**Kick-off: 2.9 kW rotary servo motor**

We supply feed-axis motors to a large machine-tool builder, who reopens our price every year. For the next range they need a 2.9 kW, 200 V three-phase servo motor to turn ball screws, pulleys and reducers. It is a middle-priced product, and cost counts in every piece. Plan for 20,000 a year.

**Performance**
- 18.6 Nm continuous at 1,500 rpm, 54 Nm peak, 3,000 rpm top speed.
- The existing amplifier gives 23.8 A continuous and 70 A peak.
- Position feedback of 24 bits a turn over the amplifier's 5 V serial line, without a battery.
- Smooth running at creep feed.
- Rotor inertia between 35 and 60 × 10⁻⁴ kg m², to suit the builder's axes.
- Shaft load: 1,470 N sideways at the tip and 490 N along the shaft. Bearings to last 10,000 h at 1,500 rpm with the full side load.

**Fixed interfaces**
- Flange 180 mm square, pilot 114.3 h7 and 3.2 mm high, four M12 bolts on a 200 mm circle.
- Shaft 35 +0.01/0 mm, 76 mm usable, tip 79 mm from the mounting face, key 10 × 8 × 60, M12 thread in the end.
- Power receptacle MS3102E22-22P, encoder receptacle CM10-R10P. The encoder lead ships with the motor.

**Room and mass**
- At most 180 mm behind the mounting face.
- At most 150 mm from the shaft axis, leads and mating plugs aside.
- At most 16 kg.

**Environment and service**
- Coolant spray: IP67 except where the shaft comes out. Some customers will add an oil seal there.
- Air up to 40 °C, no fan.
- The encoder must be replaceable without disturbing the shaft bearings.

We have our own machining, press, winding and assembly shops. Outside, we buy castings, forgings, extrusions, mouldings, sheet metal, springs, rubber, circuit boards and surface treatment.

# The design

## What the shaft and the amplifier ask

Continuous power is 18.6 Nm × 157 rad/s = 2.9 kW. The amplifier's 23.8 A asks for at least 18.6 / 23.8 = 0.78 Nm/A. At 3,000 rpm the induced voltage must stay below the 200 V supply.

I put the bearing centres 88.5 mm apart, the front one 98.5 mm from the shaft tip. The side load then gives:

- front bearing: 1,470 × 187 / 88.5 = 3.1 kN
- rear bearing: 1,470 × 98.5 / 88.5 = 1.6 kN

## Short and wide, with separate teeth

| Choice | Taken | Alternative | Why it loses |
|---|---|---|---|
| Body | 103 mm bore, 54 mm stack | 70 mm bore | Equal torque needs 54 × (103/70)² = 117 mm of stack. The motor is then 223 mm behind the face, and its inertia falls to about 21 × 10⁻⁴ |
| Stator | 12 separate teeth, wound before closing | One-piece ring, wound through the slot mouths | Finished coils come within 3 mm of each other, too little for a nozzle that lays 2 mm wire |
| Housing | Extruded frame between two cast brackets | One long casting | 1.5° of draft over 65 mm is 1.7 mm a side, to be machined out for an even shrink fit |
| Encoder seat | Cone | Plain bore | It needs play to go on. 0.01 mm off centre at the 19 mm track is an error of 0.5 mrad |

At 18.6 Nm the shear in the air gap is 18.6 / (2π × 0.0515² × 0.054) = 21 kPa, which I accept for a motor without a fan.

## Copper and its heat

Each tooth carries 23 turns of 2 mm wire, and four coils in series make a phase. I estimate 0.86 Nm/A with hot magnets, so 18.6 Nm takes 21.6 A, or 6.9 A/mm². The line voltage at 3,000 rpm is then 0.86 × 314 / √3 = 156 V, and I estimate up to 170 V with cold magnets.

A phase has about 17 m of wire and 0.13 Ω when hot, so the copper loses 3 × 21.6² × 0.13 = 182 W. Resin fills the slots and carries this heat through the slot liners into the iron. The frame is shrunk over the iron and takes it from there.

The closed ring measures 164.17 mm and the frame's seat 163.92 mm. At 150 °C the frame grows by 164 × 23×10⁻⁶ × 130 = 0.49 mm and slips over. With the frame at 100 °C and the core at 110 °C, 0.12 mm of fit is left. A 4 mm pin also keys the ring.

## Rotor, shaft and bearings

Eight poles of arc magnets sit on a solid laminated core, which gives the inertia that the brief wants. At 3,000 rpm each 30.4 g magnet pulls outwards with 0.0304 × 0.0475 × 314² = 142 N. Adhesive and a 0.3 mm glass band hold it: the band alone would see 8 × 142 / (2π × 27 × 0.3) = 22 MPa, and such tape bears hundreds. The band clears the bore by 0.7 mm.

Twelve teeth and eight poles cog 24 times a turn, every 15°. The magnets therefore stand in two rows, 7.5° apart.

The front bearing is a 6209, rated at 31.5 kN: (31.5 / 3.1)³ million turns is about 11,600 h at 1,500 rpm. A 6208 at 29.1 kN gives about 9,100 h and misses the target. The rear 6206, at 19.5 kN, reaches 18,800 h. It floats against a wave washer, so heat can lengthen the shaft freely. The front bearing is fixed both ways by a shaft collar, a circlip, the bracket's shoulder and a bolted retainer. Thrust and washer load it with 690 N at most, too little beside 3.1 kN to shorten its life.

The highest nominal bending stress is where the 35 mm shaft end meets its shoulder: 1,470 × 76 / 4,209 mm³ = 26.5 MPa. Doubled at the 1.2 mm root radius it is 53 MPa; C45 bears about 250 MPa in rotating bending.

## Encoder at the cool end

A glass disc on an aluminium hub sits on a 1:10 cone, ground with the bearing journals. A reflective sensor on a round board is to read it, but isn't in the model yet. A moulded plastic base holds the board away from the warm bracket.

## Water and leads

Two O-rings seal the frame's spigots. Flat gaskets seal the cover and both receptacles, and bonded seals close the retainer screws' holes. The front bracket has an empty seat for a 45 × 66 oil seal.

Three phase leads and an earth lead run to the power receptacle in flat loops. That slack lets the receptacle's cups stand outside the box for soldering.

## Pieces, materials and what each process asks

| Piece | Material | Process | Demand on the shape |
|---|---|---|---|
| Frame | 6063-T6 | Extruded, sawn, turned | One section throughout; spigots finished after shrinking and potting |
| Front and rear brackets, encoder cover | A380 | Die-cast, then machined or drilled | Draft; at least 0.3 mm of stock on the brackets' turned faces; slides for the rear bracket's box and the cover's receptacle seat |
| Shaft | C45 | Turned, milled, ground | Undercuts where the wheel runs out |
| Stator and rotor sheets | M400-50A, 0.5 mm | Stamped | One tooth a stroke; one rotor sheet, turned over for the second row |
| Slot liners | Aramid paper on PET | Die-cut, folded hot | Straight folds |
| Tooth insulators, encoder base | PPS-GF40 | Moulded | Drafted posts, cored saddles |
| Coils | Enamelled copper | Wound on the tooth | Round saddles at both ends |
| Balance rings | 304 | Stamped, bored | Non-magnetic beside the magnets |
| Bearing liners | C45 | Turned | Bored after pressing in |
| Retainer | S355 | Stamped, turned, drilled | Flat ring |
| Encoder hub | 6061-T6 | Turned | Disc seat cut last |
| Connection board, encoder board | FR4 | Board making | Heavy copper for the phases |
| Gaskets | NBR | Die-cut | Flat outline |

I buy the bearings, magnets, glass disc, receptacles, O-rings, resin, banding tape, springs and screws.

## Assembly and service

1. Wind the teeth, close the ring and solder on the connection board.
2. Shrink the frame on, pot the winding, then turn both spigots true to the stator's bore.
3. Build and balance the rotor, and fix it in the front bracket.
4. Guide the rotor into the stator and bolt the front bracket on. Four M10 screws hold each bracket.
5. Close the rear bracket, solder the leads and fit the power receptacle.
6. Fit and calibrate the encoder, and close its cover.

For an encoder change, the cover, board and hub screws come out and the set screw is loosened. An M5 screw then jacks the hub off its cone, and the bearings stay as they are.

## Check against the brief

| Target | Verdict |
|---|---|
| 18.6 Nm within 23.8 A | To be tested; 21.6 A estimated, perhaps 23 A with hotter magnets |
| 54 Nm within 70 A | To be tested; 67 to 70 A estimated, so there may be no margin. A field calculation must come first; if it falls short, the stack must grow |
| 3,000 rpm | To be tested; 156 to 170 V induced, and the winding's drop under load is still to be added |
| 24 bits, no battery | No battery: met. 24 bits: disc bought for it; the sensor must still be added, then resolution and accuracy tested. 5 V line: wired; the amplifier's protocol must be obtained and tested |
| Smooth at creep feed | To be tested |
| Inertia 35 to 60 × 10⁻⁴ kg m² | Met: core 25, magnets 11, rings 4, the rest 5, total about 45 |
| Shaft loads | Met: 53 MPa of about 250 sideways; thrust puts 123 N on each M3 retainer screw, good for 2.9 kN |
| Bearings 10,000 h | Met for fatigue, 11,600 h at the worse bearing; grease life to be tested |
| Fixed interfaces | Met as drawn: flange 180, pilot 114.29 × 3.2, bolt circle 200, shaft 35.005 × 76, tip at 79, key, M12, both receptacles |
| 180 mm behind the face | Met: 160 mm |
| 150 mm from the axis | Met: 134 mm |
| 16 kg | Met: 13.5 kg |
| IP67, optional oil seal | Seal seat provided; IP67 to be tested |
| 40 °C air, no fan | Not met yet: the encoder board's socket and plug are rated too low (see below). Winding to be tested; estimated at 103 to 121 °C |
| Encoder replaceable | Met, but it must be calibrated again |
| Cost at 20,000 a year | Not costed; prices must be gathered before release |

Weak spots:

- The encoder board may reach 95 °C in 40 °C air, so its parts must be of 125 °C grades. The GH socket and plug drawn are rated to 85 °C and must be replaced.
- The power gasket's sealing land narrows to 1.2 mm beside the screws. If it leaks, the box's screw bosses must grow inwards.
- The phase leads are soldered. Taking the rear bracket right off means unsoldering them.
- The rear resin stands clear of its bracket, so that end gives no direct way out for heat. Should the winding exceed class F, the resin must reach the bracket.

design.py (build123d, millimetres) builds the pieces and their assembly, and ends with product, the parts list, where each made piece names the folder of its shop programs. Its other words: bodies: what moves as one, the first standing still; joins: how the copies of a body hold; joints: a tree, each at 0 in the pose drawn; cables: drawn only; order: each copy with the way it comes from, and how far; show: about six seconds of the product at work; stands: false if it is held, hung or bolted down; mounted: what a wall, door or bench holds; in_place: wound, tied or threaded where it sits; yearly: how many are made in a year; spec: the ratings, loads, sizes and flows of such a product; drives: what moves each axis; tools: tool points with their payload. Part 1 of 2:

FILE: design.py
"""AC servo motor, 2.9 kW, 200 V, 180 mm flange, 24-bit encoder."""

from functools import cache
from math import asin, atan2, ceil, cos, degrees, hypot, radians, sin, sqrt, tan

from build123d import *


# ---- Heights above the floor
FACE_Z = 160  # mounting face
FRAME_Z, FRAME_L = 73, 65
STACK_Z = 70  # rear end of both cores
PAD_Z = 36  # seat of the encoder and its cover
POWER_Z, SIGNAL_Z = 52, 19  # centres of the two receptacles
KEY_ANGLE = 55  # where the keyway points

# ---- Castings
STOCK = 0.5  # left on faces that are machined
DRAFT, CORE_DRAFT = 1.5, 2.5
LEAD = 0.5  # lead-in chamfers
COARSE = {2.5: 0.45, 3: 0.5, 4: 0.7, 5: 0.8, 10: 1.5, 12: 1.75}

# ---- Frame
BARREL_R = 87
RIB_W, RIB_OFF, RIB_TOP = 18, 45.5, 89.8
SCREW_OFF, SCREW_D, SCREW_HOLE, SCREW_TAP = 80, 10, 11, 23
SPIGOT_D, SPIGOT_L, SPIGOT_PLAY, SOCKET_DEPTH = 169, 5.3, 0.04, 5.5  # H7/g6; the spigots are finished on the wound frame, true to the stator's bore
GROOVE_D, GROOVE_W, GROOVE_AT, CORD = 166.7, 2, 1.3, 1.5  # for an O-ring 166 x 1.5
SEAL_LEAD, SEAL_LEAD_ANGLE = 1.2, 20  # the sockets' lead-in for the O-rings, ISO 3601-2
RAW_BORE, FRONT_BORE = 162, 163
# The twelve stator segments close into a ring of 164.17, and the frame is shrunk over it. That stays tight up to 150 C:
# with the frame at 100 C and the core at 110 C, 0.12 is left, which holds 600 Nm.
SEAT_D, SHRINK_FIT = 163.92, 0.25
STATOR_PIN_D, STATOR_PIN_L, STATOR_PIN_Z = 4, 8, 80  # through the frame's back, into a groove of the core: it clocks and keys the stator
SEAT_RELIEF_W, SEAT_RELIEF_DEPTH = 1.5, 0.3  # clears the stack's edge at the shoulder
DOWEL_D, DOWEL_L, DOWEL_IN, DOWEL_HOLE, DOWEL_DEPTH = 3, 10, 5, 3.1, 6.5
FRONT_DOWEL, REAR_DOWEL = (-51, -72), (51, -72)
FRONT_SCREWS = [(-RIB_OFF, -SCREW_OFF), (SCREW_OFF, -RIB_OFF), (RIB_OFF, SCREW_OFF), (-SCREW_OFF, RIB_OFF)]
REAR_SCREWS = [(-x, y) for x, y in FRONT_SCREWS]

# ---- Front bracket: flange with a pilot of 114.3 h7 and four holes for M12 on a circle of 200
FLANGE, FLANGE_T, CORNER_R = 180, 18, 30
JOINT = FRAME_Z + FRAME_L - FACE_Z
BOLT_CIRCLE, BOLT_HOLE = 200, 13.5
PILOT_D, PILOT_H, PILOT_IN_R = 114.29, 3.2, 52
RELIEF_R, RELIEF_DEPTH = (62, 77.5), 0.5
RECESS_DEPTH, NOSE_R, NOSE_H = 5.5, 38.5, 2.7
SEAL_BORE, SEAL_DEPTH, SHAFT_HOLE = 66, 5, 46  # seat for the optional oil seal, 45 x 66
POCKET_W, POCKET_DEPTH = 18.5, 11.5
BRIDGES, BRIDGE_ANGLE, BRIDGE_W, BRIDGE_H = 3, 90, 17, 0.5  # across the recess, from the nose to the pilot
JACK_AT, JACK_D = (61, -81.5), 5
BACK_CORE_DEPTH, BOLT_SEAT_D = 12.5, 21
WEB_T, ROOM_R, HUB_R = 5, 84.2, 48.5
CLIP_ROOM, RING_ROOM = (30, 7.5), (38.5, 9.2)  # radius and depth, clear of circlip and bearing seal

# ---- Bearings 6209 and 6206, clearance C3, with non-contact seals: bore, outside, width
FRONT_BEARING, REAR_BEARING = (45, 85, 19), (30, 62, 16)
FRONT_BEARING_Z, REAR_BEARING_Z = 131, 44
FRONT_SEAT_D, REAR_SEAT_D, FRONT_PRESS, REAR_PRESS = 88, 66, 0.1, 0.1  # both stay tight at rated load
FRONT_PLAY, REAR_PLAY = 0.005, 0.012  # the liners are bored after pressing: the front one to J6, the rear one to H6, in which its ring slides
NIP = 0.2  # the outer ring stands proud of its hub by more than its width may vary, so the retainer squeezes it
FRONT_LINER_L, REAR_LINER_L = 18.5, 18
RETAINER_D, RETAINER_BORE, PLATE_T = 104, 55, 3.04  # its bore pilots it on the shaft's collar until its dowels enter the hub
RETAINER_RELIEF_D, RETAINER_RELIEF = 77, 0.6  # clear of the inner ring
RETAINER_R, SCREW_ANGLES, DOWEL_ANGLES, GUIDE_DEPTH = 47.5, (60, 120, 240, 300), (0, 180), 8
RETAINER_SCREW, RETAINER_HOLE, RETAINER_SEAT, RETAINER_SPOT = 3, 3.6, 8, 8
SCREW_SEAL_D, SCREW_SEAL_T = 7.5, 1
WAVE_GAP, WAVE_T, WAVES = 2, 0.6, 4
BEARING_TOP = FRONT_BEARING_Z + FRONT_BEARING[2] - FACE_Z
HUB_END = FRONT_BEARING_Z + NIP - FACE_Z

# ---- Rear bracket, measured from its joint with the frame
BAND_T, EAR_T, DISH_DEPTH, DISH_R, DISH_WALL = 4, 13, 35, 81, 3.2
FINS, FIN_PITCH, FIN_FIRST, FIN_T, FIN_R, FIN_PROUD = 12, 7.1, -50, 2.4, 84.5, 1.2
LEDGE_END = 31  # the flat ledge over the fins
BOX_W, BOX_FACE, BOX_BACK, BOX_DEPTH = 43.5, 113, 90, 42
BOX_EDGE, BOX_EDGE_END = 1.2, 87.5
PIP_AT, PIP_D, PIP_H = (-33, -69), 3.6, 3.6
REAR_HUB_R, REAR_HOLE = 37.5, 21
PAD_PILOT_D, PAD_PILOT_H, BASE_SEAT_D = 70.9, 2.5, 62
EARTH_AT, EARTH_ANGLE, EARTH_Z, EARTH_TAP, EARTH_SPOT = (43.5, -17.5), 87, 52, 8, 11  # the lug's seat is spot-faced and left bare
PAD, FLOOR = PAD_Z - FRAME_Z, REAR_BEARING_Z - WAVE_GAP - FRAME_Z
REAR_HUB_END = FLOOR + REAR_LINER_L

# ---- Receptacles: MS3102E22-22P for power, CM10-R10P for the encoder
GASKET_T, GASKET_SET = 1, 0.8  # free and squeezed
POWER_FLANGE, POWER_FLANGE_T, POWER_PITCH, POWER_TAIL_D = 41, 2.4, 31.75, 28.5
POWER_MOUTH, PIN_PITCH, PIN_D, CUP_L, POWER_TAP = 134, 9.6, 3.6, 14, 10
SIGNAL_FACE, SIGNAL_FLANGE, SIGNAL_FLANGE_T, SIGNAL_PITCH, SIGNAL_HOLE = 46, 20, 2, 14.4, 12.4
SIGNAL_BARREL_D, SIGNAL_BARREL_L, SIGNAL_TAIL_D, SIGNAL_TAIL_L = 14.4, 12, 11.4, 8
LATCH_AT = 5

# ---- Encoder cover
COVER_R, COVER_WALL, COVER_H = 37.3, 2.6, PAD_Z - GASKET_SET
COVER_FLANGE, COVER_CORNER, COVER_FLANGE_T, COVER_PITCH = 84, 10, 3.5, 66
BOSS_W, BOSS_WALL, COVER_TAP, SIGNAL_TAP = 23.4, 7.5, 9, 4.2  # all these holes are blind, so none passes a gasket by
SHIELD_AT, SHIELD_Z, SHIELD_BOSS_D, SHIELD_TAP = (-11, -14), 11, 6, 6.5  # seat of the shield's lug, left bare like those of the cover's screws
SHIELD_LUG_T, SHIELD_LUG_L, SHIELD_CRIMP_D = 0.5, 9, 2.4
COVER_BORE_R = COVER_R - COVER_WALL + (COVER_H - COVER_WALL) * tan(radians(DRAFT))

# ---- Stator: 12 teeth, 23 turns each, four in series a phase, in star
TEETH, SHEET_T, SHEETS = 12, 0.5, 108
STACK_L = SHEETS * SHEET_T
STATOR_R, BORE_R, YOKE_X, TOOTH_W, TIP_W, SLOT_R = 82, 51.5, 72, 14, 20, 1
RING_SPREAD = (SEAT_D + SHRINK_FIT) / 2 - STATOR_R  # the free ring stands this much further out: the rest of the shrink fit is drawn into the segments' joints
TONGUE_AT, TONGUE_R = 78.3, 1.2
BACK_GROOVE_W, BACK_GROOVE_DEPTH, PEG_X, PEG_D = 4.1, 3.2, 75, 2.5
FILM_T, CUFF, FLAP_R = 0.25, 2.5, 53  # the cuff stands out past the stack, for 2.75 of creepage
SADDLE_R, SADDLE_WALL, CHEEK_T, CHEEK_W, CHEEK_H = TOOTH_W / 2 + FILM_T, 1.6, 1.7, 25, 15.5
FOOT_X, FOOT_W, POST_T, POST_W, POST_Y, POST_H = 77.7, 35, 2.2, 7.4, 13.3, 19
WIRE_D, ENAMEL, WIRE_PITCH, WIRE_X, WIRE_TAIL = 2, 0.04, 2.1, 56, 21.7  # IEC 60317-13, grade 2
START_ANGLE, START_BEND, START_RUN = 75, 3.2, 1
LAYER_Y = SADDLE_R + WIRE_D / 2 + ENAMEL
TURNS = [  # place along the tooth, layer going up, layer coming down
    *[(i, 0, 0) for i in range(7, 0, -1)], (0, 0, 1),
    *[(i, 1, 1) for i in range(1, 7)], (7, 1, 2),
    *[(i, 2, 2) for i in range(6, 3, -1)], (3, 2, 3),
    *[(i, 3, 3) for i in range(4, 8)]]
START_REACH = LAYER_Y + START_RUN + START_BEND
COIL_START = (WIRE_X + TURNS[0][0] * WIRE_PITCH + START_REACH * cos(radians(START_ANGLE)), START_REACH * sin(radians(START_ANGLE)) - LAYER_Y)
COIL_END = (WIRE_X + TURNS[-1][0] * WIRE_PITCH, LAYER_Y + TURNS[-1][2] * WIRE_PITCH)
RING_BOARD_R, RING_BOARD_T, COIL_HOLE, LEAD_HOLE = (56, 77.5), 2, 2.3, 2.8
TERMINAL_R, TERMINAL_ANGLES, TERMINAL_DROP, TERMINAL_L = 61, (282, 292, 302), 3.7, 9  # U, V, W
RING_BOARD_Z = STACK_Z - POST_H - RING_BOARD_T
RESIN_FRONT_R, RESIN_REAR_R, RESIN_COVER = 53.6, 52.3, 1.8  # bores round the hubs, and the layer over the board's soldered side
LIP_R, LIP_AT, LIP_T = 39, 10, 2.5  # closes round the rear hub, between the leads and the rotor
GRIP_W, GRIP_L, GRIP_H = 7.4, 11.5, 6.8  # resin round each terminal and the root of its lead

# ---- Power leads of 3.5 mm2, in the flat room under the potted board
WIRE_OD, BEND_R, LANE_PITCH, LANE_Z = 3.2, 9.8, 3.4, RING_BOARD_Z - TERMINAL_DROP
LOOP_AT, EXIT_X, EARTH_LANE_R = (-24, -53.9), -20.8, 74

# ---- Rotor: 8 poles in two rows, 7.5 degrees apart; 0.86 Nm/A when hot, so 18.6 Nm at 21.6 A and 54 Nm at 67 A
POLES, SKEW, CORE_R, CORE_SEAT_D, CORE_PLAY = 8, 7.5, 45, 46, 0.04
MAGNET_T, MAGNET_EDGE, MAGNET_SPAN, NIB_W, NIB_H, BAND_WALL = 5.5, 2, 42, 2, 1, 0.3
TAB_W, TAB_DEPTH = 5, 2.5
BALANCE_D, BALANCE_PRESS = 96, 0.08  # the rings go on at 200 C

# ---- Shaft: 35 +0.01/0 with a key 10 x 8 x 60 (ISO 773) and M12 in its end
SHAFT_D, SHAFT_OUT, SHAFT_USE, ROOT_R, END_TAP, END_CSK = 35.005, 79, 76, 1.2, 25, 12.6
KEY_W, KEY_H, KEY_L, KEYWAY_DEPTH, KEY_BACK = 10, 8, 60, 5, 2
KEYWAY_W = KEY_W - 0.03  # P9
JOURNAL_FIT, COLLAR_D, SHOULDER_D, NECK_D = 0.012, 54, 37, 20  # k5 under both bearings
CLIP_GROOVE_D, CLIP_GROOVE_W, CLIP_T = 42.5, 1.85, 1.75  # DIN 471
UNDERCUT_W, UNDERCUT_DEPTH = 2, 0.3  # where the grinding wheel runs out
STUB_D, STUB_TAPER, STUB_Z, STUB_L, STUB_TAP = 12, 10, 35, 9.5, 10  # a cone of 1:10, ground with the journals
STUB_FLAT, STUB_FLAT_L = 5, 6.5
COLLAR_Z, CORE_END_Z, NECK_Z = STACK_Z + STACK_L + PLATE_T, STACK_Z - 4.5, REAR_BEARING_Z - 1

# ---- Encoder
HUB_D, HUB_TOP_Z, HUB_BORE_L, HUB_FLANGE_D, HUB_FLANGE_T, SET_SCREW_Z = 20, 34.5, 10, 30, 2, 30
HUB_NOSE_D = 15.8  # leaves room to centre the disc by its tracks
HUB_DRAW = 0.3  # the centre screw, at 2 Nm, draws the hub this far up the cone, to its place
HUB_JACK_D = 5  # the M4 centre screw passes through this thread; for service, an M5 screw in its stead jacks the hub off the cone
DISC_D, DISC_BORE, DISC_T, DISC_Z, TRACK_R = 44, 16, 1, 20.9, 19
BASE_T, BASE_HOLE, BASE_WALL, BASE_SCREW_R, BASE_NOTCH, BASE_PLAY = 2.5, 24, 2, 22, 9, 0.25
BASE_ANGLES, BOARD_ANGLES = (0, 160), (90, 210, 315)  # uneven, so that base and board fit one way only
BOARD_D, BOARD_T, BOARD_Z, BOARD_HOLE, BOARD_SCREW_R, BOARD_SCREW_HOLE = 62, 1.6, 16.7, 10, 27.5, 2.4
BOARD_PILOT_D, BOARD_PILOT_DEPTH, BOARD_PILOT_CONE = 1.9, 6.5, 30  # 0.86 d and a lead-in one pitch deep, so that the screws don't split the glass-filled posts
BOARD_PEG_R, BOARD_PEG_ANGLES, BOARD_PEG_D, BOARD_PEG_HOLE = 28, (20, 165), 1.8, 1.9
SOCKET_Y, SOCKET_SIZE, SOCKET_PITCH = -14, (8.25, 4.05, 4.25), 1.25

# ---- Encoder lead
LEAD_D, HANK_AT, HANK_OVAL, HANK_RISE, AMPLIFIER_PLUG_AT = 6, (141, -9), 1.14, 5.5, (162, 72, 4)
HOOD_X, HOOD_Y, HOOD_Z, OUTLET = (-21, 16.5), (-81, -62), (8.5, 29), (-72, 16.3)


# ======== Sketches and features that several pieces share

def lean(depth, angle=DRAFT):
    return depth * tan(radians(angle))


def polar(r, angle):
    return r * cos(radians(angle)), r * sin(radians(angle))


def turned(point, angle):
    c, s = polar(1, angle)
    return point[0] * c - point[1] * s, point[0] * s + point[1] * c


def square(pitch):
    return [(x * pitch / 2, y * pitch / 2) for x, y in ((1, 1), (-1, 1), (-1, -1), (1, -1))]


def profile(points, plane=Plane.XZ):
    """A closed outline; a third number rounds that corner."""
    with BuildSketch(plane) as sketch:
        Polygon(*[p[:2] for p in points], align=None)
        for x, y, radius in (p for p in points if len(p) == 3):
            fillet(sketch.vertices().sort_by_distance((x, y, 0))[0], radius)
    return sketch.sketch


def circles(d, z, places=((0, 0),)):
    with BuildSketch(Plane.XY.offset(z)) as sketch:
        with Locations(*places):
            Circle(d / 2)
    return sketch.sketch


def pad(w, h, r, plane, at=(0, 0)):
    with BuildSketch(plane) as sketch:
        with Locations(at):
            RectangleRounded(w, h, r)
    return sketch.sketch


def sleeve(bore, outside, length, edge):
    """The section of a ring with broken edges."""
    a, b = bore / 2, outside / 2
    return profile([(a + edge, 0), (b - edge, 0), (b, edge), (b, length - edge), (b - edge, length), (a + edge, length), (a, length - edge), (a, edge)])


def drill_depth(d, thread):
    return thread + 3 * COARSE[d]


def tapped(d, thread):
    """Blind threads at the current locations, with the tap drill's run-on."""
    Cylinder(d / 2, thread, align=(Align.CENTER, Align.CENTER, Align.MAX), mode=Mode.SUBTRACT)
    Cylinder(round(d - COARSE[d], 1) / 2, drill_depth(d, thread), align=(Align.CENTER, Align.CENTER, Align.MAX), mode=Mode.SUBTRACT)


def bored(d, depth):
    """Plain holes into the face at the current locations."""
    Cylinder(d / 2, depth, align=(Align.CENTER, Align.CENTER, Align.MAX), mode=Mode.SUBTRACT)


def below(z, places):
    """Places on a face that looks down."""
    return Locations(*[Location((x, y, z), (180, 0, 0)) for x, y in places])


# ======== Housing

@cache
def frame_section():
    with BuildSketch() as section:
        Circle(BARREL_R)
        with Locations((RIB_OFF, 0), (-RIB_OFF, 0)):
            RectangleRounded(RIB_W, 2 * RIB_TOP, 1)
        with Locations((0, RIB_OFF), (0, -RIB_OFF)):
            RectangleRounded(2 * RIB_TOP, RIB_W, 1)
        fillet([v for v in section.vertices() if abs(Vector(v).length - BARREL_R) < 0.01 and min(abs(v.X), abs(v.Y)) > 1], 2)
        Circle(RAW_BORE / 2, mode=Mode.SUBTRACT)
        with Locations(*FRONT_SCREWS, *REAR_SCREWS):
            Circle((SCREW_D - COARSE[SCREW_D]) / 2, mode=Mode.SUBTRACT)
    return section.sketch


def make_frame():
    """Ribbed extrusion, shrunk over the stator. Origin: the rear shoulder."""
    spigot, seat, step = (SPIGOT_D - SPIGOT_PLAY) / 2, SEAT_D / 2, STACK_Z + STACK_L - FRAME_Z
    with BuildPart() as frame:
        extrude(Pos(0, 0, -SPIGOT_L) * frame_section(), FRAME_L + 2 * SPIGOT_L)
        for z, way in ((0, -1), (FRAME_L, 1)):
            cut = [(FLANGE, 0), (spigot, 0), (spigot, GROOVE_AT), (GROOVE_D / 2, GROOVE_AT), (GROOVE_D / 2, GROOVE_AT + GROOVE_W), (spigot, GROOVE_AT + GROOVE_W),
                   (spigot, SPIGOT_L - LEAD), (spigot - LEAD, SPIGOT_L), (FLANGE, SPIGOT_L)]
            revolve(profile([(r, z + way * h) for r, h in cut]), Axis.Z, mode=Mode.SUBTRACT)
        revolve(profile([(0, -SPIGOT_L), (seat + LEAD, -SPIGOT_L), (seat, LEAD - SPIGOT_L), (seat, step - SEAT_RELIEF_W), (seat + SEAT_RELIEF_DEPTH, step - SEAT_RELIEF_W),
                         (seat + SEAT_RELIEF_DEPTH, step), (FRONT_BORE / 2, step), (FRONT_BORE / 2, FRAME_L + SPIGOT_L), (0, FRAME_L + SPIGOT_L)]), Axis.Z, mode=Mode.SUBTRACT)
        with Locations(*[(x, y, FRAME_L) for x, y in FRONT_SCREWS]):
            bored(SCREW_D, SCREW_TAP)
        with below(0, REAR_SCREWS):
            bored(SCREW_D, SCREW_TAP)
        with Locations((*FRONT_DOWEL, FRAME_L), Location((*REAR_DOWEL, 0), (180, 0, 0))):
            bored(DOWEL_D - 0.02, DOWEL_IN + 1)
        with Locations(Location((0, BARREL_R, STATOR_PIN_Z - FRAME_Z), (-90, 0, 0))):
            bored(STATOR_PIN_D - 0.02, STATOR_PIN_L)
    return frame.part


@cache
def front_room():
    """What the moving die half forms inside the front bracket: the room for the coil ends, round a ribbed hub, and the hollows under the bridges."""
    end, roof = HUB_END - STOCK, -WEB_T
    with BuildPart() as room:
        revolve(profile([(HUB_R, end), (ROOM_R + lean(JOINT - end), end), (ROOM_R - lean(roof - JOINT), roof, 1),
                         (PILOT_IN_R + 6, roof, 2), (HUB_R + lean(roof - 9 - end, CORE_DRAFT), roof - 9, 3)]), Axis.Z)
        with Locations(*[(x, y, end) for x, y in FRONT_SCREWS]):
            Cone(12, 12 + lean(30, CORE_DRAFT), 30, align=(Align.CENTER, Align.CENTER, Align.MIN), mode=Mode.SUBTRACT)
        with Locations(*[(x, y, end) for x, y in retainer_holes() + retainer_dowels()]):
            Cone(4.5, 4.5 + lean(30, CORE_DRAFT), 30, align=(Align.CENTER, Align.CENTER, Align.MIN), mode=Mode.SUBTRACT)
        rib = extrude(profile([(-1.6, -15, 1), (1.6, -15, 1), (2.1, 0), (-2.1, 0)], Plane.YZ.offset(HUB_R - 2)), 42, dir=(1, 0, 0), mode=Mode.PRIVATE)
        with PolarLocations(0, 2 * BRIDGES):
            add(rib, mode=Mode.SUBTRACT)
        under_bridge = [extrude(pad(w, BRIDGE_W - 4, 1.5, Plane.XY.offset(roof), (r + w / 2, 0)), depth, dir=(0, 0, -1), taper=-CORE_DRAFT, mode=Mode.PRIVATE)
                        for r, w, depth in ((HUB_R + 1.2, 11, 10), (SEAL_BORE / 2 + 2, 6.8, 6))]
        with PolarLocations(0, BRIDGES, BRIDGE_ANGLE):
            add(under_bridge)
    return room.part


@cache
def front_casting():
    """The front bracket as it leaves the die. Origin: the mounting face. It parts at the flange's back."""
    back, joint, end = -FLANGE_T, JOINT - STOCK, HUB_END - STOCK
    seat, pilot = FRONT_SEAT_D / 2 - 0.3, PILOT_D / 2 + STOCK
    outline = pad(FLANGE, FLANGE, CORNER_R, Plane.XY.offset(back))
    with BuildPart() as stub:  # carries the frame's section on to the flange
        revolve(profile([(0, back + 1), (BARREL_R + 2.8, back + 1), (BARREL_R + 2.8, back), (BARREL_R + 0.15, back, 2.5), (BARREL_R, joint), (0, joint)]), Axis.Z)
        half = RIB_W / 2
        root = profile([(-half - 3, back + 1), (-half - 3, back), (-half - 0.15, back, 2.5), (-half, joint), (half, joint), (half + 0.15, back, 2.5), (half + 3, back), (half + 3, back + 1)])
        rib = extrude(root, FLANGE / 2 + 1, both=True, mode=Mode.PRIVATE)
        with Locations((RIB_OFF, 0), (-RIB_OFF, 0), Location((0, RIB_OFF), 90), Location((0, -RIB_OFF), 90)):
            add(rib)
        extrude(outline, back - joint, dir=(0, 0, -1), taper=DRAFT, mode=Mode.INTERSECT)
    with BuildPart() as casting:
        extrude(outline, FLANGE_T + STOCK, taper=1)
        add(stub.part)
        extrude(circles(2 * HUB_R + 12, end), joint - end + 1)
        revolve(profile([(0, 0), (pilot + lean(PILOT_H), 0), (pilot, PILOT_H, 0.5), (0, PILOT_H)]), Axis.Z)
        revolve(profile([(RELIEF_R[0], -RELIEF_DEPTH), (RELIEF_R[1], -RELIEF_DEPTH), (RELIEF_R[1] + 0.3, 1), (RELIEF_R[0] - 0.3, 1)]), Axis.Z, mode=Mode.SUBTRACT)
        # recess inside the pilot, nose and oil seal seat
        revolve(profile([(0, PILOT_H + 1), (0, STOCK - SEAL_DEPTH), (SEAL_BORE / 2 - 0.7, STOCK - SEAL_DEPTH, 1), (SEAL_BORE / 2 - 0.3, NOSE_H), (NOSE_R, NOSE_H, 0.6),
                         (NOSE_R + 0.4, -RECESS_DEPTH, 1), (PILOT_IN_R - 0.4, -RECESS_DEPTH, 1), (PILOT_IN_R, PILOT_H + 1)]), Axis.Z, mode=Mode.SUBTRACT)
        half = BRIDGE_W / 2
        section = profile([(-half - 0.4, -RECESS_DEPTH - 0.5), (half + 0.4, -RECESS_DEPTH - 0.5), (half, BRIDGE_H, 0.8), (-half, BRIDGE_H, 0.8)], Plane.YZ.offset(NOSE_R - 2.5))
        bridge = extrude(section, PILOT_IN_R - NOSE_R + 3, dir=(1, 0, 0), mode=Mode.PRIVATE)
        with PolarLocations(0, BRIDGES, BRIDGE_ANGLE):
            add(bridge)
        # bearing seat and room for the coils
        revolve(profile([(0, end), (seat, end), (seat - 0.45, BEARING_TOP - STOCK, 1), (RING_ROOM[0], BEARING_TOP - STOCK), (RING_ROOM[0] - 0.3, -RING_ROOM[1], 0.6), (CLIP_ROOM[0], -RING_ROOM[1]),
                         (CLIP_ROOM[0] - 0.3, -CLIP_ROOM[1], 1), (0, -CLIP_ROOM[1])]), Axis.Z, mode=Mode.SUBTRACT)
        add(front_room(), mode=Mode.SUBTRACT)
        with BuildSketch(Plane.XY.offset(-POCKET_DEPTH)):
            SlotCenterPoint((-RIB_OFF, -SCREW_OFF - 10), (-RIB_OFF, -SCREW_OFF), POCKET_W - 0.4)
        screw_pocket = extrude(amount=POCKET_DEPTH + 1, taper=-DRAFT, mode=Mode.PRIVATE)
        under_rib = profile([(RIB_OFF - 7, 2.6 - RIB_TOP, 1.5), (RIB_OFF + 7, 2.6 - RIB_TOP, 1.5), (RIB_OFF + 7, -68.5, 1.5), (RIB_OFF - 7, -78, 1.5)], Plane.XY.offset(joint))
        cored = extrude(under_rib, -joint - WEB_T, dir=(0, 0, 1), taper=CORE_DRAFT, mode=Mode.PRIVATE)  # under the ribs without a screw
        with PolarLocations(0, 4):
            add([screw_pocket, cored], mode=Mode.SUBTRACT)
        # the flange's back is cored beside the bolt seats and the ribs
        with BuildSketch(Plane.XY.offset(back - 2.5)) as cores:
            bolt, near = polar(BOLT_CIRCLE / 2, 45), RIB_OFF + RIB_W / 2 + 2.1
            Polygon((near, near), (87, near), (85.6, 69.7), bolt, (69.7, 85.6), (near, 87), align=None)
            Circle(BARREL_R + 0.6, mode=Mode.SUBTRACT)
            with BuildSketch(mode=Mode.SUBTRACT):
                with Locations(bolt):
                    Circle(BOLT_SEAT_D / 2)
                Circle(BARREL_R + 4, mode=Mode.SUBTRACT)
            fillet(cores.vertices(), 1.5)
            with Locations((30, 86.2), Location((86.2, 30), 90)):
                SlotOverall(7.6, 4.2)
        hollows = extrude(amount=BACK_CORE_DEPTH + 2.5, taper=2, mode=Mode.PRIVATE)
        with PolarLocations(0, 4):
            add(hollows, mode=Mode.SUBTRACT)
        with Locations(*[(x, y, back) for x, y in FRONT_SCREWS]):
            Cone(SCREW_HOLE / 2 - 0.7, SCREW_HOLE / 2 - 0.3, FLANGE_T - POCKET_DEPTH, align=(Align.CENTER, Align.CENTER, Align.MIN), mode=Mode.SUBTRACT)
        with Locations((0, 0, back)), PolarLocations(BOLT_CIRCLE / 2, 4, 45):
            Cone(BOLT_HOLE / 2 - 0.9, BOLT_HOLE / 2 - 0.3, FLANGE_T + STOCK, align=(Align.CENTER, Align.CENTER, Align.MIN), mode=Mode.SUBTRACT)
    return casting.part


def jack_holes():
    return [turned(JACK_AT, 90 * k) for k in range(4)]


def retainer_holes():
    return [polar(RETAINER_R, a) for a in SCREW_ANGLES]


def retainer_dowels():
    return [polar(RETAINER_R, a) for a in DOWEL_ANGLES]


def make_front_bracket():
    seat, socket, pilot, seal = FRONT_SEAT_D / 2, SPIGOT_D / 2, PILOT_D / 2, SEAL_BORE / 2
    with BuildPart() as bracket:
        add(front_casting())
        revolve(profile([(FLANGE, 0), (pilot, 0), (pilot, PILOT_H - LEAD), (pilot - 2 * LEAD, PILOT_H + LEAD), (FLANGE, PILOT_H + LEAD)]), Axis.Z, mode=Mode.SUBTRACT)
        revolve(profile([(0, NOSE_H + 0.5), (seal + 1.5, NOSE_H + 0.5), (seal, NOSE_H - 1), (seal, -SEAL_DEPTH), (SHAFT_HOLE / 2, -SEAL_DEPTH), (SHAFT_HOLE / 2, BEARING_TOP), (seat, BEARING_TOP),
                         (seat, HUB_END + LEAD), (seat + LEAD, HUB_END), (HUB_R + 12, HUB_END), (HUB_R + 12, JOINT + SOCKET_DEPTH), (socket, JOINT + SOCKET_DEPTH),
                         (socket, JOINT + SEAL_LEAD), (socket + lean(SEAL_LEAD, SEAL_LEAD_ANGLE), JOINT), (FLANGE, JOINT), (FLANGE, HUB_END - 1), (0, HUB_END - 1)]), Axis.Z, mode=Mode.SUBTRACT)
        with PolarLocations(BOLT_CIRCLE / 2, 4, 45):
            Hole(BOLT_HOLE / 2)
        with Locations(*FRONT_SCREWS):
            Hole(SCREW_HOLE / 2)
        with Locations(*jack_holes()):
            CounterSinkHole(JACK_D / 2, JACK_D / 2 + LEAD, FLANGE_T - BACK_CORE_DEPTH + 1, 90)
        with Locations(*retainer_holes()):
            CounterBoreHole(RETAINER_HOLE / 2, RETAINER_SPOT / 2, RETAINER_SEAT)
        with below(JOINT, [FRONT_DOWEL]):
            bored(DOWEL_HOLE, DOWEL_DEPTH)
        with below(HUB_END, retainer_dowels()):
            CounterSinkHole(DOWEL_HOLE / 2, DOWEL_HOLE / 2 + LEAD, GUIDE_DEPTH, 90)
    return bracket.part


@cache
def rear_room():
    """What the moving die half forms inside the rear bracket: the dish, round a hub with ribs and screw bosses."""
    top, floor, hub_end = STOCK, DISH_WALL + 0.3 - DISH_DEPTH, REAR_HUB_END + STOCK
    seat, rim = REAR_SEAT_D / 2 - 0.3, SPIGOT_D / 2 - 0.35
    with BuildPart() as room:
        revolve(profile([(0, top), (rim, top), (rim - 0.2, -SOCKET_DEPTH + STOCK), (rim - 0.9, -SOCKET_DEPTH + STOCK), (DISH_R + 1.7 - DISH_WALL, -EAR_T - 1, 20), (DISH_R - DISH_WALL, floor, 2),
                         (REAR_HUB_R + 0.8, floor, 2), (REAR_HUB_R, hub_end), (seat, hub_end), (seat - 0.45, FLOOR + STOCK, 1), (0, FLOOR + STOCK)]), Axis.Z)
        with Locations(*[(x, y, floor) for x, y in square(COVER_PITCH)]):
            Cone(4.6, 4.2, PAD + COVER_TAP + 6 - floor, align=(Align.CENTER, Align.CENTER, Align.MIN), mode=Mode.SUBTRACT)
        with Locations((*EARTH_AT, floor)):
            Cone(4.6, 4.3, EARTH_Z + STOCK - FRAME_Z - floor, align=(Align.CENTER, Align.CENTER, Align.MIN), mode=Mode.SUBTRACT)
        for height, angles in ((4, (45, 90, 135, 180, 225)), (2, (315, 0))):  # low under the earth lead, and none under the phase leads
            rib = extrude(profile([(-1.8, floor - 1), (1.8, floor - 1), (1.5, floor + height, 1), (-1.5, floor + height, 1)], Plane.YZ.offset(REAR_HUB_R - 1)), 45, dir=(1, 0, 0), mode=Mode.PRIVATE)
            with Locations(*[Rot(0, 0, a) for a in angles]):
                add(rib, mode=Mode.SUBTRACT)
    return room.part


@cache
def box_core():
    """What the slide forms: the room behind the power receptacle and the window for the leads."""
    mouth = Plane.XZ.offset(BOX_FACE + STOCK).shift_origin((0, -BOX_FACE - STOCK, POWER_Z - FRAME_Z))
    with BuildPart() as core:
        with BuildSketch(mouth) as outline:
            Rectangle(35, 35)
            with Locations(*square(35)):
                RectangleRounded(9, 9, 2.9, mode=Mode.SUBTRACT)
            fillet([v for v in outline.vertices() if max(abs(v.X), abs(v.Y)) > 17], 1.5)
        extrude(amount=BOX_BACK - 3.5 - BOX_FACE - STOCK, taper=DRAFT)
        extrude(pad(32, 21.5, 3, mouth.offset(BOX_BACK + 2 - BOX_FACE - STOCK), (0, 1.3)), -18, taper=CORE_DRAFT)
    return core.part


@cache
def rear_casting():
    """The rear bracket as it leaves the die. Origin: its joint with the frame, where the die parts."""
    bottom, pad_face = -DISH_DEPTH, PAD - STOCK
    with BuildPart() as fins:
        half, root = FIN_T / 2, FIN_T / 2 + lean(DISH_DEPTH - BAND_T, 1.2)
        blade = profile([(-root, 1 - BAND_T), (-half, bottom - FIN_PROUD, 1.1), (half, bottom - FIN_PROUD, 1.1), (root, 1 - BAND_T)], Plane.YZ.offset(COVER_FLANGE / 2 - 5))
        fin = extrude(blade, 55, dir=(1, 0, 0), mode=Mode.PRIVATE)
        with PolarLocations(0, 2), Locations(*[(0, FIN_FIRST + k * FIN_PITCH) for k in range(FINS)]):
            add(fin)
        revolve(profile([(COVER_FLANGE / 2 + 17, bottom - FIN_PROUD - 0.1), (FIN_R, bottom - FIN_PROUD - 0.1, 1.5), (BARREL_R - 0.3, -BAND_T + 1), (COVER_FLANGE / 2 + 10, -BAND_T + 1),
                         (COVER_FLANGE / 2 + 10, bottom + 1)]), Axis.Z, mode=Mode.INTERSECT)
    with BuildPart() as casting:
        revolve(profile([(0, STOCK), (BARREL_R, STOCK), (BARREL_R - 0.13, -BAND_T - 0.5), (DISH_R + 1.8, -EAR_T, 20), (DISH_R, bottom, 1.5), (0, bottom)]), Axis.Z)
        # ends of the frame's ribs: four ears for the screws, four thin tabs
        ends = [extrude(pad(RIB_W, 32, 1.2, Plane.XY.offset(STOCK), (side * RIB_OFF, 16 - RIB_TOP)), depth + STOCK, dir=(0, 0, -1), taper=DRAFT, mode=Mode.PRIVATE) for side, depth in ((1, EAR_T), (-1, BAND_T))]
        with PolarLocations(0, 4):
            add(ends)
        ledge = extrude(pad(9, LEDGE_END + RIB_OFF, 1.2, Plane.XY.offset(STOCK), (RIB_TOP - 4.5, (LEDGE_END - RIB_OFF) / 2)), BAND_T + STOCK, dir=(0, 0, -1), taper=DRAFT, mode=Mode.PRIVATE)
        with PolarLocations(0, 2):
            add(ledge)
        with BuildPart() as box:
            front = -BOX_FACE - STOCK
            extrude(profile([(front, STOCK), (front, -BOX_DEPTH), (-BOX_BACK, -BOX_DEPTH, 2), (-DISH_R + 5, bottom + 3), (-DISH_R + 5, STOCK)], Plane.YZ), BOX_W, both=True)
            half = BOX_W / 2
            extrude(profile([(-half, STOCK), (half, STOCK), (half - lean(BOX_DEPTH, 1), -BOX_DEPTH, 2), (lean(BOX_DEPTH, 1) - half, -BOX_DEPTH, 2)]), BOX_FACE + 1, both=True, mode=Mode.INTERSECT)
        # seat and pilots for the encoder and its cover
        extrude(pad(COVER_FLANGE + 1, COVER_FLANGE + 1, COVER_CORNER, Plane.XY.offset(pad_face)), bottom - pad_face + 1, taper=-3)
        extrude(pad(BOSS_W + 3, 12, 2, Plane.XY.offset(pad_face), (0, 5.5 - SIGNAL_FACE)), bottom - pad_face + 1, taper=-3)
        revolve(profile([(BASE_SEAT_D / 2 - 0.6, PAD), (PAD_PILOT_D / 2 + 0.6, PAD), (PAD_PILOT_D / 2 + 0.4, pad_face - PAD_PILOT_H), (BASE_SEAT_D / 2 - 0.4, pad_face - PAD_PILOT_H)]), Axis.Z)
        with Locations((*PIP_AT, bottom)):
            Cone(PIP_D / 2 - 0.15, PIP_D / 2, PIP_H, align=(Align.CENTER, Align.CENTER, Align.MAX))
        add(fins.part)
        add([rear_room(), box_core()], mode=Mode.SUBTRACT)
        with Locations(*[(x, y, STOCK) for x, y in REAR_SCREWS]):
            Cone(SCREW_HOLE / 2 - 0.2, SCREW_HOLE / 2 - 0.7, EAR_T + STOCK, align=(Align.CENTER, Align.CENTER, Align.MAX), mode=Mode.SUBTRACT)
    return casting.part


def base_screws():
    return [polar(BASE_SCREW_R, a) for a in BASE_ANGLES]


def make_rear_bracket():
    seat, socket, pilot, base = REAR_SEAT_D / 2, SPIGOT_D / 2, PAD_PILOT_D / 2, BASE_SEAT_D / 2
    tip, face = PAD - PAD_PILOT_H, Plane.XZ.offset(BOX_FACE).shift_origin((0, -BOX_FACE, POWER_Z - FRAME_Z))
    with BuildPart() as bracket:
        add(rear_casting())
        revolve(profile([(0, 1), (FLANGE, 1), (FLANGE, 0), (socket + lean(SEAL_LEAD, SEAL_LEAD_ANGLE), 0), (socket, -SEAL_LEAD), (socket, -SOCKET_DEPTH), (REAR_HUB_R + 5, -SOCKET_DEPTH), (REAR_HUB_R + 2, REAR_HUB_END),
                         (seat + LEAD, REAR_HUB_END), (seat, REAR_HUB_END - LEAD), (seat, FLOOR), (REAR_HOLE / 2, FLOOR), (REAR_HOLE / 2, PAD), (base, PAD), (base, tip + LEAD), (base + LEAD, tip),
                         (pilot - LEAD, tip), (pilot, tip + LEAD), (pilot, PAD), (COVER_FLANGE * 0.7, PAD), (COVER_FLANGE * 0.7, tip - 1), (0, tip - 1)]), Axis.Z, mode=Mode.SUBTRACT)
        extrude(pad(BOX_W + 5, BOX_W + 5, 1, face), 2 * STOCK, mode=Mode.SUBTRACT)
        for x in (BOX_W / 2 + LEAD, -BOX_W / 2 - LEAD):  # chamfers along the box's top, which run out before the barrel
            deep = BOX_EDGE + LEAD
            extrude(profile([(x, -deep), (x + deep, 0), (x - deep, 0)], Plane.XZ.offset(BOX_EDGE_END)), BOX_FACE - BOX_EDGE_END, dir=(0, -1, 0), mode=Mode.SUBTRACT)
            with Locations((x, -BOX_EDGE_END, 0)):
                Cone(0, deep, deep, align=(Align.CENTER, Align.CENTER, Align.MAX), mode=Mode.SUBTRACT)
        with Locations(face), Locations(*square(POWER_PITCH)):
            tapped(3, POWER_TAP)
        with Locations(*REAR_SCREWS):
            bored(SCREW_HOLE, EAR_T + 0.5)
        with Locations(REAR_DOWEL):
            bored(DOWEL_HOLE, DOWEL_DEPTH)
        with Locations((*EARTH_AT, EARTH_Z - FRAME_Z)):
            Cylinder(EARTH_SPOT / 2, 2 * STOCK, align=(Align.CENTER, Align.CENTER, Align.MIN), mode=Mode.SUBTRACT)
            tapped(4, EARTH_TAP)
        with below(PAD, square(COVER_PITCH)):
            tapped(4, COVER_TAP)
        with below(PAD, base_screws()):
            bored(3, FLOOR - PAD)
    return bracket.part


def cover_outline(z):
    with BuildSketch(Plane.XY.offset(z)) as outline:
        RectangleRounded(COVER_FLANGE, COVER_FLANGE, COVER_CORNER)
        with Locations((0, 5 - SIGNAL_FACE)):
            Rectangle(BOSS_W + 1.4, 10)
    return outline.sketch


@cache
def cover_room():
    sill = SIGNAL_Z - BOSS_W / 2 + COVER_WALL
    with BuildPart() as room:
        revolve(profile([(0, COVER_WALL), (COVER_R - COVER_WALL, COVER_WALL, 1.5), (COVER_BORE_R, COVER_H - LEAD), (COVER_BORE_R + LEAD, COVER_H), (0, COVER_H)]), Axis.Z)
        extrude(pad(BOSS_W - 2 * COVER_WALL, 14, 0.8, Plane.XY.offset(sill), (0, 7.3 + BOSS_WALL - SIGNAL_FACE)), COVER_H - sill, taper=-DRAFT)
        extrude(circles(SHIELD_BOSS_D, SHIELD_Z, [SHIELD_AT]), SHIELD_Z, dir=(0, 0, -1), taper=-CORE_DRAFT, mode=Mode.SUBTRACT)
    return room.part


@cache
def cover_casting():
    """Origin: the back of the cover. A slide forms the boss's face and its hole."""
    sill, half = SIGNAL_Z - BOSS_W / 2, BOSS_W / 2
    with BuildPart() as cover:
        revolve(profile([(0, 0), (COVER_R, 0, 2.5), (COVER_R + lean(COVER_H), COVER_H), (0, COVER_H)]), Axis.Z)
        extrude(pad(COVER_FLANGE, COVER_FLANGE, COVER_CORNER, Plane.XY.offset(COVER_H)), COVER_FLANGE_T, dir=(0, 0, -1), taper=3)
        boss = profile([(-half, sill, 1.5), (half, sill, 1.5), (half + lean(COVER_H - sill), COVER_H), (-half - lean(COVER_H - sill), COVER_H)], Plane.XZ.offset(SIGNAL_FACE))
        extrude(boss, 14, dir=(0, 1, 0))
        add(cover_room(), mode=Mode.SUBTRACT)
        with Locations(Plane.XZ.offset(SIGNAL_FACE)), Locations((0, SIGNAL_Z)):
            Cone(SIGNAL_HOLE / 2, SIGNAL_HOLE / 2 + 0.3, BOSS_WALL + 1, align=(Align.CENTER, Align.CENTER, Align.MAX), mode=Mode.SUBTRACT)
    return cover.part


def make_encoder_cover():
    with BuildPart() as cover:
        add(cover_casting())
        with Locations(*[(x, y, COVER_H) for x, y in square(COVER_PITCH)]):
            bored(4.5, COVER_FLANGE_T)
        with Locations(Plane.XZ.offset(SIGNAL_FACE)), Locations((0, SIGNAL_Z)), Locations(*square(SIGNAL_PITCH)):
            tapped(2.5, SIGNAL_TAP)
        with Locations((*SHIELD_AT, SHIELD_Z)):
            tapped(2.5, SHIELD_TAP)
    return cover.part


def make_cover_gasket():
    with BuildPart() as gasket:
        with BuildSketch():
            add(cover_outline(0))
            Circle(PAD_PILOT_D / 2 + 0.3, mode=Mode.SUBTRACT)
            with Locations(*square(COVER_PITCH)):
                Circle(2.25, mode=Mode.SUBTRACT)
        extrude(amount=GASKET_T)
    return gasket.part


def flange_gasket(side, corner, bore, pitch, hole):
    """Its screw holes are open to the corners, since a rule die can't leave so thin a web."""
    with BuildPart() as gasket:
        with BuildSketch():
            RectangleRounded(side, side, corner)
            Circle(bore / 2, mode=Mode.SUBTRACT)
            for x, y in square(pitch):
                SlotCenterPoint((1.3 * x, 1.3 * y), (x, y), hole, mode=Mode.SUBTRACT)
        extrude(amount=GASKET_T)
    return gasket.part


def make_power_gasket():
    return flange_gasket(POWER_FLANGE, 4.5, POWER_TAIL_D + 0.5, POWER_PITCH, 3.4)


def make_signal_gasket():
    return flange_gasket(SIGNAL_FLANGE, 1, SIGNAL_TAIL_D + 0.2, SIGNAL_PITCH, 2.7)


def bearing_liner(bore, seat, length):
    """Steel seat for the outer ring, bored to size in its bracket."""
    with BuildPart() as liner:
        revolve(sleeve(bore, seat, length, 0.4), Axis.Z)
    return liner.part


def make_front_liner():
    return bearing_liner(FRONT_BEARING[1] + FRONT_PLAY, FRONT_SEAT_D + FRONT_PRESS, FRONT_LINER_L)


def make_rear_liner():
    return bearing_liner(REAR_BEARING[1] + REAR_PLAY, REAR_SEAT_D + REAR_PRESS, REAR_LINER_L)


def make_retainer():
    """Its top clamps the outer ring."""
    with BuildPart() as retainer:
        extrude(circles(RETAINER_D, 0), PLATE_T)
        with Locations((0, 0, PLATE_T)):
            CounterBoreHole(RETAINER_BORE / 2, RETAINER_RELIEF_D / 2, RETAINER_RELIEF)
        with Locations(*retainer_holes()):
            Hole(RETAINER_SCREW / 2)
        with Locations(*retainer_dowels()):
            Hole((DOWEL_D - 0.02) / 2)
    return retainer.part


# ======== Stator. A tooth lies along +x of the motor's axis, with its stack on z = 0.

TIP_X = sqrt(BORE_R ** 2 - (TIP_W / 2) ** 2) + 1
NECK_X = TIP_X + (TIP_W - TOOTH_W) / 2
CHEEK_X, POST_X = WIRE_X - WIRE_PITCH / 2, COIL_END[0] + WIRE_PITCH / 2  # the winding lies between them
HALF_PITCH = 180 / TEETH

@cache
def tooth_section():
    reach, on_joint = 1.2 * STATOR_R, lambda r, side: Vector(*polar(r, side * HALF_PITCH)) - (RING_SPREAD, 0)
    with BuildSketch() as section:
        Circle(STATOR_R)
        Circle(BORE_R, mode=Mode.SUBTRACT)
        Polygon(on_joint(0, 0), on_joint(reach, -1), on_joint(reach, 1), align=None, mode=Mode.INTERSECT)
        slot = profile([(BORE_R - 5, TIP_W / 2), (TIP_X, TIP_W / 2), (NECK_X, TOOTH_W / 2, SLOT_R), (YOKE_X, TOOTH_W / 2, SLOT_R), (YOKE_X, 30), (BORE_R - 5, 30)], Plane.XY)
        add([slot, slot.mirror(Plane.XZ)], mode=Mode.SUBTRACT)
        with Locations(on_joint(TONGUE_AT, 1)):
            Circle(TONGUE_R)
        with Locations(on_joint(TONGUE_AT, -1)):
            Circle(TONGUE_R + 0.03, mode=Mode.SUBTRACT)
        with Locations((STATOR_R, 0)):
            RectangleRounded(2 * BACK_GROOVE_DEPTH, BACK_GROOVE_W, 0.4, mode=Mode.SUBTRACT)
        with Locations((PEG_X, 0)):
            Circle(PEG_D / 2, mode=Mode.SUBTRACT)
    return section.sketch


def make_stator_lamination():
    with BuildPart() as sheet:
        extrude(tooth_section(), SHEET_T)
    return sheet.part


def liner_corners(inset=0):
    """The slot liner's back, or with FILM_T its face: down the tip's bevel, along tooth and yoke, and back along the middle of the slot."""
    y, x, radius, (c, s) = TOOTH_W / 2 + inset, YOKE_X - inset, SLOT_R - inset, polar(1, HALF_PITCH)
    return [(TIP_X + inset / sqrt(2), TIP_W / 2 + inset / sqrt(2)), (NECK_X + lean(inset, 22.5), y, radius), (x, y, radius), (x, (x * s - inset) / c, radius), (FLAP_R * c + inset * s, FLAP_R * s - inset * c)]


@cache
def liner_section():
    return profile(liner_corners() + liner_corners(FILM_T)[::-1], Plane.XY)


def make_slot_liner():
    """Film round the coil's side on +y. Its flap is closed after winding, so that two films lie between the phases."""
    with BuildPart() as liner:
        extrude(Pos(0, 0, -CUFF) * liner_section(), STACK_L + 2 * CUFF, dir=(0, 0, 1))
    return liner.part


def make_insulator():
    """End piece of a tooth: a plinth that fits between the liners' cuffs, with a peg, an arched saddle for the wire, an inner cheek and two outer posts."""
    top, core_l = Plane.XY.offset(CUFF), POST_X - CHEEK_X - SADDLE_WALL
    side = [(CHEEK_X - CHEEK_T, TOOTH_W / 2 + NECK_X - CHEEK_X + CHEEK_T), (NECK_X, TOOTH_W / 2, SLOT_R), (YOKE_X, TOOTH_W / 2, SLOT_R), (YOKE_X, FOOT_W / 2), (FOOT_X, FOOT_W / 2, 0.8)]
    with BuildPart() as insulator:
        extrude(profile(side + [(x, -y, *r) for x, y, *r in side[::-1]], Plane.XY), CUFF, dir=(0, 0, 1))
        with Locations((PEG_X, 0)):
            Cone(PEG_D / 2 - 0.15, PEG_D / 2 - 0.03, 2, align=(Align.CENTER, Align.CENTER, Align.MAX))
        with BuildSketch(Plane.YZ.offset(CHEEK_X - 0.5)), Locations((0, CUFF)):
            Circle(SADDLE_R)
            Rectangle(2 * SADDLE_R, SADDLE_R, align=(Align.CENTER, Align.MIN), mode=Mode.INTERSECT)
        extrude(amount=POST_X - CHEEK_X + 1.4)
        extrude(pad(CHEEK_T, CHEEK_W, 0.5, top, (CHEEK_X - CHEEK_T / 2, 0)), CHEEK_H - CUFF, taper=0.7)
        for y in (POST_Y, -POST_Y):
            extrude(pad(POST_T, POST_W, 0.6, top, (POST_X + POST_T / 2, y)), POST_H - CUFF, taper=0.7)
        with BuildPart(mode=Mode.SUBTRACT):  # cored from the stack's side
            r = SADDLE_R - SADDLE_WALL
            extrude(profile([(-r - 0.1, 0), (r + 0.1, 0), (r, CUFF + r, r - 0.2), (-r, CUFF + r, r - 0.2)], Plane.YZ.offset(CHEEK_X - 1)), POST_X - CHEEK_X + 2, dir=(1, 0, 0))
            extrude(pad(core_l, 2 * SADDLE_R, 1, Plane.XY, ((CHEEK_X + POST_X) / 2 - 0.2, 0)), POST_H, taper=1, mode=Mode.INTERSECT)
    return insulator.part


def coil_legs():
    """Where the wire runs along the slots, up and down in turn. It steps along the tooth at the rear end, and climbs a layer at the front."""
    return [Vector(WIRE_X + place * WIRE_PITCH, side * (LAYER_Y + layer * WIRE_PITCH)) for place, up, down in TURNS for side, layer in ((-1, up), (1, down))]


def make_coil():
    legs, up, inward = coil_legs(), Vector(0, 0, 1), -Vector(*polar(1, START_ANGLE))
    start, crest, rear, front = Vector(*COIL_START), -up * (CUFF + LAYER_Y), -up * CUFF, up * (STACK_L + CUFF)
    with BuildPart() as coil:
        with BuildLine() as wire:
            Line(start - up * WIRE_TAIL, start + crest - up * START_BEND)
            TangentArc(start + crest - up * START_BEND, start + crest + inward * START_BEND, tangent=up)
            Line(start + crest + inward * START_BEND, legs[0] + crest - inward * LAYER_Y)
            TangentArc(legs[0] + crest - inward * LAYER_Y, legs[0] + rear, tangent=inward)
            for i, (leg, after) in enumerate(zip(legs, legs[1:])):
                begin, end = (front, rear) if i % 2 else (rear, front)
                Line(leg + begin, leg + end)
                ThreePointArc(leg + end, (leg + after) / 2 + end + (end - begin).normalized() * (after - leg).length / 2, after + end)
            Line(legs[-1] + front, legs[-1] - up * WIRE_TAIL)
        with BuildSketch(Plane(start - up * WIRE_TAIL)):
            Circle(WIRE_D / 2 + ENAMEL)
        sweep(path=wire.wire())
    return coil.part


def coil_ends(k):
    """Where the two ends of coil k meet the connection board."""
    return [turned(end, 360 / TEETH * k) for end in (COIL_START, COIL_END)]


def terminals():
    return [polar(TERMINAL_R, a) for a in TERMINAL_ANGLES]


def terminal_headings():
    """Each terminal points along its lead, to where that enters the loop."""
    ways = [(LOOP_AT[0] - x, LOOP_AT[1] - y) for x, y in terminals()]
    return [degrees(atan2(y, x) - asin((BEND_R + k * LANE_PITCH) / hypot(x, y))) % 360 for k, (x, y) in enumerate(ways)]


def make_connection_board():
    with BuildPart() as board:
        with BuildSketch():
            Circle(RING_BOARD_R[1])
            Circle(RING_BOARD_R[0], mode=Mode.SUBTRACT)
            with Locations(*[end for k in range(TEETH) for end in coil_ends(k)]):
                Circle(COIL_HOLE / 2, mode=Mode.SUBTRACT)
            with Locations(*terminals()):
                Circle(LEAD_HOLE / 2, mode=Mode.SUBTRACT)
        extrude(amount=RING_BOARD_T)
    return board.part


# The wound frame is potted in one pour, under vacuum. The resin is drawn as its two ends and its twelve slots, without what runs in between the wires

def make_slot_potting():
    """Fills the slot on a tooth's +y side, up to the bore."""
    pitch = 2 * HALF_PITCH
    with BuildSketch(Plane.XY.offset(-CUFF)) as slot:
        Polygon((0, 0), (YOKE_X, 0), polar(YOKE_X / cos(radians(HALF_PITCH)), HALF_PITCH), polar(YOKE_X, pitch), align=None)
        Circle(BORE_R, mode=Mode.SUBTRACT)
        for turn, liner in ((0, liner_section()), (pitch, liner_section().mirror(Plane.XZ))):
            add([tooth_section(), liner], rotation=turn, mode=Mode.SUBTRACT)
            with Locations(*[turned((leg.X, leg.Y), turn) for leg in coil_legs()]):
                Circle(WIRE_PITCH / 2 + 0.01, mode=Mode.SUBTRACT)
    with BuildPart() as resin:
        extrude(slot.sketch.faces().sort_by(SortBy.AREA)[-1], STACK_L + 2 * CUFF, dir=(0, 0, 1))
    return resin.part


@cache
def tooth_end():
    """The room that an insulator and its coil's end take."""
    step, upright = WIRE_X + 2.4 * WIRE_PITCH, (Align.MIN, Align.CENTER, Align.MIN)
    with BuildPart() as room:
        for start, end, layers in ((CHEEK_X - 0.5, step, 2), (step, POST_X, 4), (POST_X, POST_X + 0.9, 0)):
            with BuildSketch(Plane.YZ.offset(start)), Locations((0, CUFF)):
                Circle(SADDLE_R + layers * WIRE_PITCH + 0.04)
            extrude(amount=end - start)
        for x, y, size in ((CHEEK_X - CHEEK_T, 0, (CHEEK_T, CHEEK_W, CHEEK_H)), (YOKE_X - 1, 0, (FOOT_X - YOKE_X + 1, FOOT_W, CUFF)), *[(POST_X, y, (POST_T, POST_W, POST_H)) for y in (POST_Y, -POST_Y)]):
            with Locations((x, y)):
                Box(*size, align=upright)
    return room.part


def end_potting(section):
    """Origin: the end of the stack."""
    with BuildPart() as resin:
        revolve(profile(section), Axis.Z)
        with BuildSketch():
            RegularPolygon(YOKE_X, TEETH, major_radius=False, rotation=HALF_PITCH)
        extrude(amount=CUFF, mode=Mode.SUBTRACT)
        with PolarLocations(0, TEETH):
            add(tooth_end(), mode=Mode.SUBTRACT)
    return resin.part


def make_front_potting():
    return end_potting([(RESIN_FRONT_R, 0), (FRONT_BORE / 2, 0), (FRONT_BORE / 2, POST_H), (RESIN_FRONT_R, POST_H)])


def make_rear_potting():
    """Buries the connection board, its joints and the terminals. It stands clear of the rear bracket: its heat goes into the yoke and along the wire."""
    held, board, rim = STACK_Z - FRAME_Z + SPIGOT_L - LEAD, POST_H + RING_BOARD_T, RING_BOARD_R[1]
    face, flipped = board + RESIN_COVER, lambda place: (place[0], -place[1])
    leads = [Location((*flipped(at), board), (0, 0, -heading)) for at, heading in zip(terminals(), terminal_headings())]
    with BuildPart() as resin:
        add(end_potting([(BORE_R, 0), (SEAT_D / 2, 0), (SEAT_D / 2, held), (rim + 0.8, LIP_AT), (rim, POST_H), (rim, face), (RESIN_REAR_R, face),
                         (RESIN_REAR_R, LIP_AT + LIP_T), (LIP_R + LEAD, LIP_AT + LIP_T), (LIP_R, LIP_AT + LIP_T - LEAD), (LIP_R, LIP_AT), (BORE_R, LIP_AT)]))
        grip = extrude(pad(GRIP_L + 3, GRIP_W, 1.5, Plane.XY, ((GRIP_L - 3) / 2, 0)), GRIP_H, mode=Mode.PRIVATE)
        with Locations(*leads):
            add(grip)
        revolve(profile([(RING_BOARD_R[0], POST_H), (rim + 1, POST_H), (rim + 1, board), (RING_BOARD_R[0], board)]), Axis.Z, mode=Mode.SUBTRACT)
        with PolarLocations(0, TEETH), Locations((POST_X - 0.5, 1.7, CUFF)):  # where the coil's start leaves the saddle
            Box(3.8, 13.2, LAYER_Y + START_BEND, align=(Align.MIN, Align.CENTER, Align.MIN), mode=Mode.SUBTRACT)
        extrude(circles(WIRE_PITCH + 0.1, CUFF + 1, [flipped(end) for k in range(TEETH) for end in coil_ends(k)]), WIRE_TAIL - CUFF - 1, mode=Mode.SUBTRACT)
        with Locations(*leads):
            add(Rot(0, 0, -90) * Rot(180, 0, 0) * make_lead_terminal(), mode=Mode.SUBTRACT)
            with Locations(Location((0, 0, TERMINAL_DROP), (0, 90, 0))):
                Cylinder(WIRE_OD / 2, GRIP_L, align=(Align.CENTER, Align.CENTER, Align.MIN), mode=Mode.SUBTRACT)
    return resin.part


# ======== Rotor

def stub_r(z):
    """The radius of the encoder's cone at a height."""
    return (STUB_D - (STUB_Z - z) / STUB_TAPER) / 2


def shaft_outline():
    """(radius, z) from the encoder end to the tip, with the mounting face at z = 0."""
    rear, core, front, out = (REAR_BEARING[0] + JOURNAL_FIT) / 2, CORE_SEAT_D / 2, (FRONT_BEARING[0] + JOURNAL_FIT) / 2, SHAFT_D / 2
    end, shoulder, clip = STUB_Z - STUB_L, REAR_BEARING_Z + REAR_BEARING[2], FRONT_BEARING_Z + FRONT_BEARING[2]
    tip, collar = FACE_Z + SHAFT_OUT, FACE_Z + SHAFT_OUT - SHAFT_USE
    step = lambda r, z: [(r - LEAD, z), (r, z + LEAD)]
    undercut = lambda r, z: [(r, z - UNDERCUT_W), (r - UNDERCUT_DEPTH, z - UNDERCUT_W), (r - UNDERCUT_DEPTH, z)]
    points = [*step(stub_r(end + LEAD), end), *undercut(stub_r(STUB_Z - UNDERCUT_W), STUB_Z), *step(NECK_D / 2, STUB_Z), (NECK_D / 2, NECK_Z), *step(rear, NECK_Z), *undercut(rear, shoulder),
              *step(SHOULDER_D / 2, shoulder), (SHOULDER_D / 2, CORE_END_Z), *step(core, CORE_END_Z), (core, COLLAR_Z), (COLLAR_D / 2, COLLAR_Z), (COLLAR_D / 2, FRONT_BEARING_Z - LEAD), (COLLAR_D / 2 - LEAD, FRONT_BEARING_Z),
              (front - UNDERCUT_DEPTH, FRONT_BEARING_Z), (front - UNDERCUT_DEPTH, FRONT_BEARING_Z + UNDERCUT_W), (front, FRONT_BEARING_Z + UNDERCUT_W),
              (front, clip), (CLIP_GROOVE_D / 2, clip), (CLIP_GROOVE_D / 2, clip + CLIP_GROOVE_W), (front, clip + CLIP_GROOVE_W),
              (front, collar - LEAD), (front - LEAD, collar), (out, collar, ROOT_R), (out, tip - 1), (out - 1, tip)]
    return [(p[0], p[1] - FACE_Z, *p[2:]) for p in points]


def make_shaft():
    """Both keyways and the encoder's flat lie on +x."""
    outline = shaft_outline()
    end, core_top = outline[0][1], STACK_Z + STACK_L - FACE_Z
    with BuildPart() as shaft:
        revolve(profile([(0, end), *outline, (0, SHAFT_OUT)]), Axis.Z)
        with BuildSketch(Plane.YZ.offset(SHAFT_D / 2 - KEYWAY_DEPTH)):
            start = SHAFT_OUT - KEY_BACK - KEY_L + KEY_W / 2
            SlotCenterPoint((0, SHAFT_OUT), (0, start), KEYWAY_W)
        extrude(amount=KEY_H, mode=Mode.SUBTRACT)
        with BuildSketch(Plane.YZ.offset(CORE_SEAT_D / 2 - TAB_DEPTH)):
            SlotCenterPoint((0, CORE_END_Z - FACE_Z), (0, core_top), TAB_W)
        extrude(amount=TAB_DEPTH + 1, mode=Mode.SUBTRACT)
        with Locations((STUB_FLAT, 0, end)):
            Box(2, STUB_D, STUB_FLAT_L, align=(Align.MIN, Align.CENTER, Align.MIN), mode=Mode.SUBTRACT)
        with Locations((0, 0, SHAFT_OUT)):
            tapped(12, END_TAP)
            CounterSinkHole(5, END_CSK / 2, 2, 90)
        with below(end, [(0, 0)]):
            tapped(4, STUB_TAP)
    return shaft.part
